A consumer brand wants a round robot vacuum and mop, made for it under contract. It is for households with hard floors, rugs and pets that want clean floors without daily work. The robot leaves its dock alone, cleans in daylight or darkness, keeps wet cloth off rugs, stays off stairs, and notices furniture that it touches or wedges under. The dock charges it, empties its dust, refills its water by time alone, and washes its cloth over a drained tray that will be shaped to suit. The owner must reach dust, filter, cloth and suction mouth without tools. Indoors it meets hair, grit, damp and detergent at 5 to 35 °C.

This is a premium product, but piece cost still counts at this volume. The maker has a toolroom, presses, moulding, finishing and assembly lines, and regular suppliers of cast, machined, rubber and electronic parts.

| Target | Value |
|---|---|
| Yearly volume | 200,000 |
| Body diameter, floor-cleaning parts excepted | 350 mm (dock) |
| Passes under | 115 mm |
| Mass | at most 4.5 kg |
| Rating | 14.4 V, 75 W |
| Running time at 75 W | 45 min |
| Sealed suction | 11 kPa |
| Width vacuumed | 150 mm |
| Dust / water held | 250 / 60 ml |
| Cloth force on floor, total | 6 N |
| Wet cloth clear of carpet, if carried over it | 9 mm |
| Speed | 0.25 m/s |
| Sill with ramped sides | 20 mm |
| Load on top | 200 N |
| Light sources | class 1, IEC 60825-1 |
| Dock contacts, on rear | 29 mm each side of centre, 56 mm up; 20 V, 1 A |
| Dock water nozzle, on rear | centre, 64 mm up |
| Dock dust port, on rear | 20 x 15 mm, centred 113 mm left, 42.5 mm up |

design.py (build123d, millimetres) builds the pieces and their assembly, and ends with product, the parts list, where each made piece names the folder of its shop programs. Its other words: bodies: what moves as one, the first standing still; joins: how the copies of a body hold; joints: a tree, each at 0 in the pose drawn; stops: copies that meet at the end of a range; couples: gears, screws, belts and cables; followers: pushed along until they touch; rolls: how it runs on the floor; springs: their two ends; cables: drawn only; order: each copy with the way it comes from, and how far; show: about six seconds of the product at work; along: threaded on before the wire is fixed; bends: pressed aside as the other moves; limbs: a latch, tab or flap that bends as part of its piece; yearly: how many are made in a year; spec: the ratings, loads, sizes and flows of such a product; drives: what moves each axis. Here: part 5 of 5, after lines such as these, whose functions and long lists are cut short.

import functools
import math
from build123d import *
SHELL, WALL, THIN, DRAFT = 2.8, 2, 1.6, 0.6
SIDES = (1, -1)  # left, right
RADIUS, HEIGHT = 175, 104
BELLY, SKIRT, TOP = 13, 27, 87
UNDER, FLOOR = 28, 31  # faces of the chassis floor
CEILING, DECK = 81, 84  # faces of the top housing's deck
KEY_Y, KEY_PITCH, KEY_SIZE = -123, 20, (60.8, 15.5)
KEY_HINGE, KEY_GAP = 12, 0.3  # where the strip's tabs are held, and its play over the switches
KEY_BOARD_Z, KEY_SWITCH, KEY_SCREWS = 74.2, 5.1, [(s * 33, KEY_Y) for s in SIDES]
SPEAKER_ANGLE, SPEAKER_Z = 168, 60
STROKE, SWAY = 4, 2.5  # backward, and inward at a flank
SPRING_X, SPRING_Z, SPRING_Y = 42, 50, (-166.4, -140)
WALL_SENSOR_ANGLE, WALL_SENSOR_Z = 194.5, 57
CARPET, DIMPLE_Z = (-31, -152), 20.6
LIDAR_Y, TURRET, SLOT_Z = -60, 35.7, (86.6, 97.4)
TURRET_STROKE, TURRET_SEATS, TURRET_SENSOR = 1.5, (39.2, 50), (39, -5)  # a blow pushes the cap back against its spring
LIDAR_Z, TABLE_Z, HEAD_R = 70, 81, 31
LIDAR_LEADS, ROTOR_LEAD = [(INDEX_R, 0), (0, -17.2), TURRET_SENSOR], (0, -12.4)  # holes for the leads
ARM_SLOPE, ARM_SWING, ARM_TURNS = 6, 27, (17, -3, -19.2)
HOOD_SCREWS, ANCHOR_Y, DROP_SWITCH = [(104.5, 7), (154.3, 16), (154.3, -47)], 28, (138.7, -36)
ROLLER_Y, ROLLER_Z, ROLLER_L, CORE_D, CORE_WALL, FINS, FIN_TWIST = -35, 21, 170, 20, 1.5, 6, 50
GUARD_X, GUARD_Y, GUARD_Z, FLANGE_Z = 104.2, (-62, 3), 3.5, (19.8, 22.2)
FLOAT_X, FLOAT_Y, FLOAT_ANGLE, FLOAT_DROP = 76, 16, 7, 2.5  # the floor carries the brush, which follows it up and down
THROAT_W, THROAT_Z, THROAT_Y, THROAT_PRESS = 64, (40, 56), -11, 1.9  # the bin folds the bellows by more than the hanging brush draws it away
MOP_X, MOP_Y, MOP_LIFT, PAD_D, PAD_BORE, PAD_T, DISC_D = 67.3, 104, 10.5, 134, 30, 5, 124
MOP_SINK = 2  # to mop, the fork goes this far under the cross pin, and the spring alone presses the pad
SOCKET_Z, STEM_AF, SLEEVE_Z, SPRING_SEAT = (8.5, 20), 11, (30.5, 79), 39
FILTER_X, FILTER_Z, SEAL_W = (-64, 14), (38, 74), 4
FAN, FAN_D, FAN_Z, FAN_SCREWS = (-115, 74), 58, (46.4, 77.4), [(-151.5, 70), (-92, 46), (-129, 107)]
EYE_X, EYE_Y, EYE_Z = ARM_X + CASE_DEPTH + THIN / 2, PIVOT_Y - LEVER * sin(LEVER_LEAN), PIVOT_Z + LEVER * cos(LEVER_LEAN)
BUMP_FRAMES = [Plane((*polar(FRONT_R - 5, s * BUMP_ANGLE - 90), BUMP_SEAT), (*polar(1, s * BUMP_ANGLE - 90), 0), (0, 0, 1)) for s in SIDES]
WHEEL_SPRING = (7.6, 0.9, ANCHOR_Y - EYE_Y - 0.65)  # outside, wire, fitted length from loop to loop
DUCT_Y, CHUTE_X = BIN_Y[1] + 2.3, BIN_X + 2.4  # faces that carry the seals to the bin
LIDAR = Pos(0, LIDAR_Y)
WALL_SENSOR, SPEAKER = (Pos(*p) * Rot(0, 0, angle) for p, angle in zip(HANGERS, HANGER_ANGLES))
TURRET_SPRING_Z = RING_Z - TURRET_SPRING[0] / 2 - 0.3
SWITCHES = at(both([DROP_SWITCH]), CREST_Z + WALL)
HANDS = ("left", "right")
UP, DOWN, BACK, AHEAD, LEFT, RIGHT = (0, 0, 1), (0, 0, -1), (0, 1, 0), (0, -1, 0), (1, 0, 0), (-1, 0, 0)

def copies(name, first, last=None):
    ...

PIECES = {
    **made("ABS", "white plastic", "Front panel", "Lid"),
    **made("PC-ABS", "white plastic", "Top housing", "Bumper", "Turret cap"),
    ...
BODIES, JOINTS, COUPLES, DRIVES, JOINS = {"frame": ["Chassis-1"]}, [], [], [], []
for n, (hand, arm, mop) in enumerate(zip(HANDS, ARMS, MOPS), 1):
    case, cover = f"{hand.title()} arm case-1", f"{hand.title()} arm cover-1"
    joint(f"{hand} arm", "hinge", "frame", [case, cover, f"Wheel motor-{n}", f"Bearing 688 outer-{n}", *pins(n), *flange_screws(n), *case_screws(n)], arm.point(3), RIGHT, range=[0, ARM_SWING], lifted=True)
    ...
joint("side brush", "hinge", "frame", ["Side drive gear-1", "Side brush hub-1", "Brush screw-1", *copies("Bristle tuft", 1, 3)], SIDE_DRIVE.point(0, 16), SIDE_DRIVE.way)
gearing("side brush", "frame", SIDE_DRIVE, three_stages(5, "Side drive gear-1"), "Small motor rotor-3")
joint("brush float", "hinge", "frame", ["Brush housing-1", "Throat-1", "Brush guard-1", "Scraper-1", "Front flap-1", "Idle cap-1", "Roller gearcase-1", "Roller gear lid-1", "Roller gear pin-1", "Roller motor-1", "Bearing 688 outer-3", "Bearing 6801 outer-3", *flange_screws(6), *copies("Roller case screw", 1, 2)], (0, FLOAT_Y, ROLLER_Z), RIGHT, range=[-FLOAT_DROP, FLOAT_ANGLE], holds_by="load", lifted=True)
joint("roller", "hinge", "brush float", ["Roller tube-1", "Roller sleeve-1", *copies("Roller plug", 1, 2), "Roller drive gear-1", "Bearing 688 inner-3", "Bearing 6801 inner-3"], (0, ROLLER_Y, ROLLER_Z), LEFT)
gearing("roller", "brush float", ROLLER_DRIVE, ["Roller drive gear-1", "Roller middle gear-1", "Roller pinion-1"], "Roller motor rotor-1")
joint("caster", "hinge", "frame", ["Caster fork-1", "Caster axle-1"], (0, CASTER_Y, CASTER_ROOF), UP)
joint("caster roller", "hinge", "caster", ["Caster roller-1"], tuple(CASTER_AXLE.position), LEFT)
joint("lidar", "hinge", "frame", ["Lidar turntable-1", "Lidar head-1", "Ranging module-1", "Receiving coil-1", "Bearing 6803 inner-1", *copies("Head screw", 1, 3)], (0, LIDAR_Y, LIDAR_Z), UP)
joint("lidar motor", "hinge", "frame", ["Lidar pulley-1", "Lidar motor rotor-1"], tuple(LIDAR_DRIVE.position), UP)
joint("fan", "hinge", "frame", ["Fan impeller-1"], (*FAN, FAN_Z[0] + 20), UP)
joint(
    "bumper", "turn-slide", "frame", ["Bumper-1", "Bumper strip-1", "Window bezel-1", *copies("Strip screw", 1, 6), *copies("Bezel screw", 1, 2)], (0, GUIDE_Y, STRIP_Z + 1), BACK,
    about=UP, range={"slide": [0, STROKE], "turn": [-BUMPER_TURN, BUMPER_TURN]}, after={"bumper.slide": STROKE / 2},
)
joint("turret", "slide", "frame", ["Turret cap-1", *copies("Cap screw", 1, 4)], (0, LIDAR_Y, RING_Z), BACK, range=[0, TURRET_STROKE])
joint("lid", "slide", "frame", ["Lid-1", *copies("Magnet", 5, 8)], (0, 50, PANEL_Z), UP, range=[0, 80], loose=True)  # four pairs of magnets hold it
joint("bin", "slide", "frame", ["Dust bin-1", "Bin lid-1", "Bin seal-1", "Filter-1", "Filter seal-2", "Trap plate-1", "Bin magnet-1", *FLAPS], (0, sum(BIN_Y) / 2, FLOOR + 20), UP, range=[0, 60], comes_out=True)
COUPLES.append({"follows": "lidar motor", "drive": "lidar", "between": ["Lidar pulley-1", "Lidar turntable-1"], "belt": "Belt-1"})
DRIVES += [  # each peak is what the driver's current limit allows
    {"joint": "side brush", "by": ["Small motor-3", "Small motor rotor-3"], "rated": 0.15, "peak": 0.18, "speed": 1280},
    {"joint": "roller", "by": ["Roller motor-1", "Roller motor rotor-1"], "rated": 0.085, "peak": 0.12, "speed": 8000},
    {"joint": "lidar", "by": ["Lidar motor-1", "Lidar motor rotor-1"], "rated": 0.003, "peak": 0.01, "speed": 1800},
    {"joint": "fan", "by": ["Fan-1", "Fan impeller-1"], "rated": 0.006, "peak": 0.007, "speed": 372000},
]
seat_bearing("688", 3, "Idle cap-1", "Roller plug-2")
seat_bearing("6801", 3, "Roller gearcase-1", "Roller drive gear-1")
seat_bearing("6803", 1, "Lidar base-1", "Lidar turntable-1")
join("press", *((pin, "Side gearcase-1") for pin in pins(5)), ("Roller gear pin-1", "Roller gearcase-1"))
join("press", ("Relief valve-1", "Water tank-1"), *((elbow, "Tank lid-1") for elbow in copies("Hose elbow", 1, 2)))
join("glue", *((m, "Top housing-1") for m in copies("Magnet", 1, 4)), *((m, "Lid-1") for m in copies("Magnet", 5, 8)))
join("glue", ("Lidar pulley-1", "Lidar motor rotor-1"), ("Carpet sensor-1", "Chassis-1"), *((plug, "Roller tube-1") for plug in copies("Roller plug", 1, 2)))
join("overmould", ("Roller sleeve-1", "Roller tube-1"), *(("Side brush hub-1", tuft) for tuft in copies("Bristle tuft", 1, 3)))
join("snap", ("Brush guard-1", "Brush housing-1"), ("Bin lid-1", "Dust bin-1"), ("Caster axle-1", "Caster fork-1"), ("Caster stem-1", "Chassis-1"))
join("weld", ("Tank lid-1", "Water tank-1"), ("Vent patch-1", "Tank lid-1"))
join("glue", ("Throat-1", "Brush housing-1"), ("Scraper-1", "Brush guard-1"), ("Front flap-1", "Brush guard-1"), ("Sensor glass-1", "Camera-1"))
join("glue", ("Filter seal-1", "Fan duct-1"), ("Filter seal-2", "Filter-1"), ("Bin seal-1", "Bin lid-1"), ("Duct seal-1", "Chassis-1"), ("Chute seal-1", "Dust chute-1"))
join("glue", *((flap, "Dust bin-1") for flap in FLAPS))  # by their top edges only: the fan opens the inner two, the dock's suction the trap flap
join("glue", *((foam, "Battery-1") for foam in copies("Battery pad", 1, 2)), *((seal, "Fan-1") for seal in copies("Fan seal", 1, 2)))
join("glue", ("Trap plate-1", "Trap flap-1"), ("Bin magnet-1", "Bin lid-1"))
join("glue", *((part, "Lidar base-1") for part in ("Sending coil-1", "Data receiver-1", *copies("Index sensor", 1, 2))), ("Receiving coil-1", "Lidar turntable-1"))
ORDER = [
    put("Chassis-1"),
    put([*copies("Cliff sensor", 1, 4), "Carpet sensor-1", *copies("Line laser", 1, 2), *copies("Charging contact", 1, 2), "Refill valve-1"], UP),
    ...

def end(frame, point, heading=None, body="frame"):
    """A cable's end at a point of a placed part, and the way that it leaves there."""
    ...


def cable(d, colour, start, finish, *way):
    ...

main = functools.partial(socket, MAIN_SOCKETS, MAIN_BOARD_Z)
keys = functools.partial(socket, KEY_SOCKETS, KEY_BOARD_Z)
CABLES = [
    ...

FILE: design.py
    cable(1.2, "black", end(Pos(*CARPET), (0, 0, FLOOR + 4), UP), main("carpet"), (-26.5, -150, 58), (-23, -146.5, 68), (-29, -141.5, 71)),
    cable(0.8, "white", end(BUMP_FRAMES[0].location, (-5, 1.5, 4.5), RIGHT), main("left bump", -0.6), (107, -107, 57.5), (104, -111.5, 60.5), (93, -119, 66.5), (86.5, -119.5, 68)),
    cable(0.8, "black", end(BUMP_FRAMES[0].location, (-5, -1.5, 4.5), RIGHT), main("left bump", 0.6), (103, -110.5, 58.5), (98, -119.5, 64), (88.5, -116, 70.5)),
    cable(0.8, "white", end(BUMP_FRAMES[1].location, (-5, 1.5, 4.5), RIGHT), main("right bump", -0.6), (-83.5, -125.5, 74), (-66, -121.5, 76.5)),
    cable(0.8, "black", end(BUMP_FRAMES[1].location, (-5, -1.5, 4.5), RIGHT), main("right bump", 0.6), (-83.5, -94.5, 62), (-71.5, -101, 72)),
    cable(0.8, "white", end(SWITCHES[0], (-2.8, -10, 8), RIGHT), main("left drop", -0.6), (121, -56, 75.5), (113.5, -84.5, 77.5)),
    cable(0.8, "black", end(SWITCHES[0], (-2.8, -7, 8), RIGHT), main("left drop", 0.6), (119, -57.5, 75), (114.5, -85.5, 76.5)),
    cable(0.8, "white", end(SWITCHES[1], (2.8, -10, 8), LEFT), main("right drop", -0.6), (-111, -47.5, 69), (-76.5, -54.5, 64), (-64, -87.5, 69.5), (-59.5, -104, 70.5)),

    cable(0.8, "black", end(SWITCHES[1], (2.8, -7, 8), LEFT), main("right drop", 0.6), (-110, -45.5, 67), (-72.5, -56, 64), (-70, -94, 66.5), (-63.5, -104, 70)),
    cable(1.2, "white", end(WALL_SENSOR, (8, 12, WALL_SENSOR_Z + 7), UP), keys("wall sensor"), (-156.5, -56, 70.5), (-151, -60.5, 74.5), (-120, -58, 77.5), (-112, -62, 74), (-105, -66, 78), (-90.5, -72.5, 76.5), (-73, -91, 78), (-43.5, -92, 78.5), (-22, -100, 77.5), (-13.5, -103.5, 78)),
    cable(0.8, "red", end(SPEAKER, (4, -7, SPEAKER_Z + 9), RIGHT), keys("speaker", -0.5), (-150, 37, 68.5), (-142.5, 29.5, 75), (-127.5, 21.5, 79), (-108, 3.5, 78.5), (-100.5, -14.5, 79), (-100.5, -49.5, 78.5), (-92, -72.5, 78.5), (-70, -94, 79.5), (-41.5, -95, 78.5), (-27.5, -102.5, 78)),
    cable(0.8, "black", end(SPEAKER, (4, -9, SPEAKER_Z + 7), RIGHT), keys("speaker", 0.5), (-148.5, 36.5, 66.5), (-137, 27.5, 75.5), (-126.5, 21, 77), (-119.5, 16, 77.5), (-105.5, -6.5, 77), (-102.5, -35.5, 77), (-93, -67, 75), (-77.5, -91, 77.5), (-45, -94, 77), (-29.5, -101.5, 77.5)),
    cable(1, "white", end(LIDAR, (*ROTOR_LEAD, TABLE_Z - WALL), UP, "lidar"), end(LIDAR, (*ROTOR_LEAD, TABLE_Z), DOWN, "lidar")),  # receiving coil to ranging module
]


KEY_AXIS = KEY_Y + KEY_HINGE - 2


def working(turns, **more):
    spin = 360 * turns
    return {"left mop": spin, "right mop": -spin, "side brush": -spin, "roller": 2 * spin, "lidar": 1.5 * spin, "fan": 4 * spin, **more}


product = {
    "name": "Robot vacuum and mop",
    "yearly": 200000,
    "pieces": PIECES,
    "bodies": BODIES,
    "joins": JOINS,
    "joints": JOINTS,
    "couples": COUPLES,
    "drives": DRIVES,
    "followers": [
        *({"joint": f"{hand} pad", "between": [f"Cross pin-{n}", f"Lift fork-{n}"], "toward": -1} for n, hand in enumerate(HANDS, 1)),
        *({"joint": f"{hand} drop switch", "between": [f"Drop plunger-{n}", f"{hand.title()} arm case-1"], "toward": 1} for n, hand in enumerate(HANDS, 1)),
        *({"joint": f"{hand} bump switch", "between": [f"Bump plunger-{n}", "Bumper-1"], "toward": -1} for n, hand in enumerate(HANDS, 1)),
    ],
    "limbs": [{"name": "keys", "of": "Button strip-1", "box": [(-KEY_SIZE[0], KEY_Y - KEY_SIZE[1], KEY_BOARD_Z), (KEY_SIZE[0], KEY_AXIS, TOP + 1)], "at": (0, KEY_AXIS, DECK + 0.8), "axis": LEFT, "range": [0, 3]}],
    "stops": [
        *({"joint": f"{hand} arm", "at": end, "between": [f"{hand.title()} arm cover-1", f"{hand.title()} wheel hood-1"]} for hand in HANDS for end in (0, ARM_SWING)),
        *({"joint": f"{hand} mop lift", "at": end, "between": [f"Lift fork-{n}", f"{stop}-{n}"]} for n, hand in enumerate(HANDS, 1) for end, stop in ((-MOP_SINK, "Mop gearcase"), (MOP_LIFT, "Guide pin"))),
        *({"joint": "bumper.slide", "at": end, "between": ["Bumper strip-1", "Chassis-1"]} for end in (0, STROKE)),
        *({"joint": "turret", "at": end, "between": ["Turret cap-1", "Top housing-1"]} for end in (0, TURRET_STROKE)),
        {"joint": "brush float", "at": -FLOAT_DROP, "between": ["Brush housing-1", "Bottom cover-1"]},
        {"joint": "brush float", "at": FLOAT_ANGLE, "between": ["Brush housing-1", "Chassis-1"]},
    ],
    "springs": [
        *({"copy": f"Wheel spring-{n}", "from": ["frame", (s * EYE_X, ANCHOR_Y, EYE_Z)], "to": [f"{hand} arm", (s * EYE_X, ANCHOR_Y - WHEEL_SPRING[2], EYE_Z)]} for n, (hand, s) in enumerate(zip(HANDS, SIDES), 1)),
        *({"copy": f"Mop spring-{n}", "from": [f"{hand} pad", (s * MOP_X, MOP_Y, SOCKET_Z[1])], "to": [f"{hand} mop", (s * MOP_X, MOP_Y, SPRING_SEAT)]} for n, (hand, s) in enumerate(zip(HANDS, SIDES), 1)),
        *({"copy": f"Bumper spring-{n}", "from": ["bumper", (s * SPRING_X, SPRING_Y[0], SPRING_Z)], "to": ["frame", (s * SPRING_X, SPRING_Y[1], SPRING_Z)]} for n, s in enumerate(SIDES, 1)),
        {"copy": "Turret spring-1", "from": ["turret", (0, LIDAR_Y + TURRET_SEATS[0], TURRET_SPRING_Z)], "to": ["frame", (0, LIDAR_Y + TURRET_SEATS[1], TURRET_SPRING_Z)]},
    ],
    "bends": [["Throat-1", "Dust bin-1"], *([tuft, "Brush guard-1"] for tuft in copies("Bristle tuft", 1, 3))],
    "rolls": {"along": AHEAD, "wheels": [["left wheel", "Tyre-1"], ["right wheel", "Tyre-2"], ["caster roller", "Caster roller-1"]]},
    "cables": CABLES,
    "order": ORDER,
    "show": [
        {"move": working(1), "seconds": 1, "steady": True},
        {"move": working(3, roll=220), "seconds": 2, "steady": True},
        {"move": working(3.5, roll=224, **{"bumper.slide": STROKE}), "seconds": 0.5, "steady": True},
        {"move": working(4.5, roll=150, **{"bumper.slide": 0, "left mop lift": MOP_LIFT, "right mop lift": MOP_LIFT, "brush float": FLOAT_ANGLE / 2}), "seconds": 1.3, "steady": True},
        {"move": working(6, roll=0, **{"left mop lift": 0, "right mop lift": 0, "brush float": 0}), "seconds": 1.5, "steady": True},
    ],
    "spec": {
        "size": [2 * RADIUS, 2 * RADIUS, HEIGHT], "grams": 3900, "volts": 14.4, "watts": 75,
        "flows": [
            {"of": "air", "in": (0, ROLLER_Y + 13, GUARD_Z + 3), "out": (0, THROAT_Y + 5, sum(THROAT_Z) / 2)},  # mouth to bin
            {"of": "air", "in": (sum(FILTER_X) / 2, DUCT_Y + 5, sum(FILTER_Z) / 2), "out": (FAN[0] + 4, FAN[1] + 52, FAN_Z[0] + 9)},  # filter to exhaust slots
        ],
    },
}
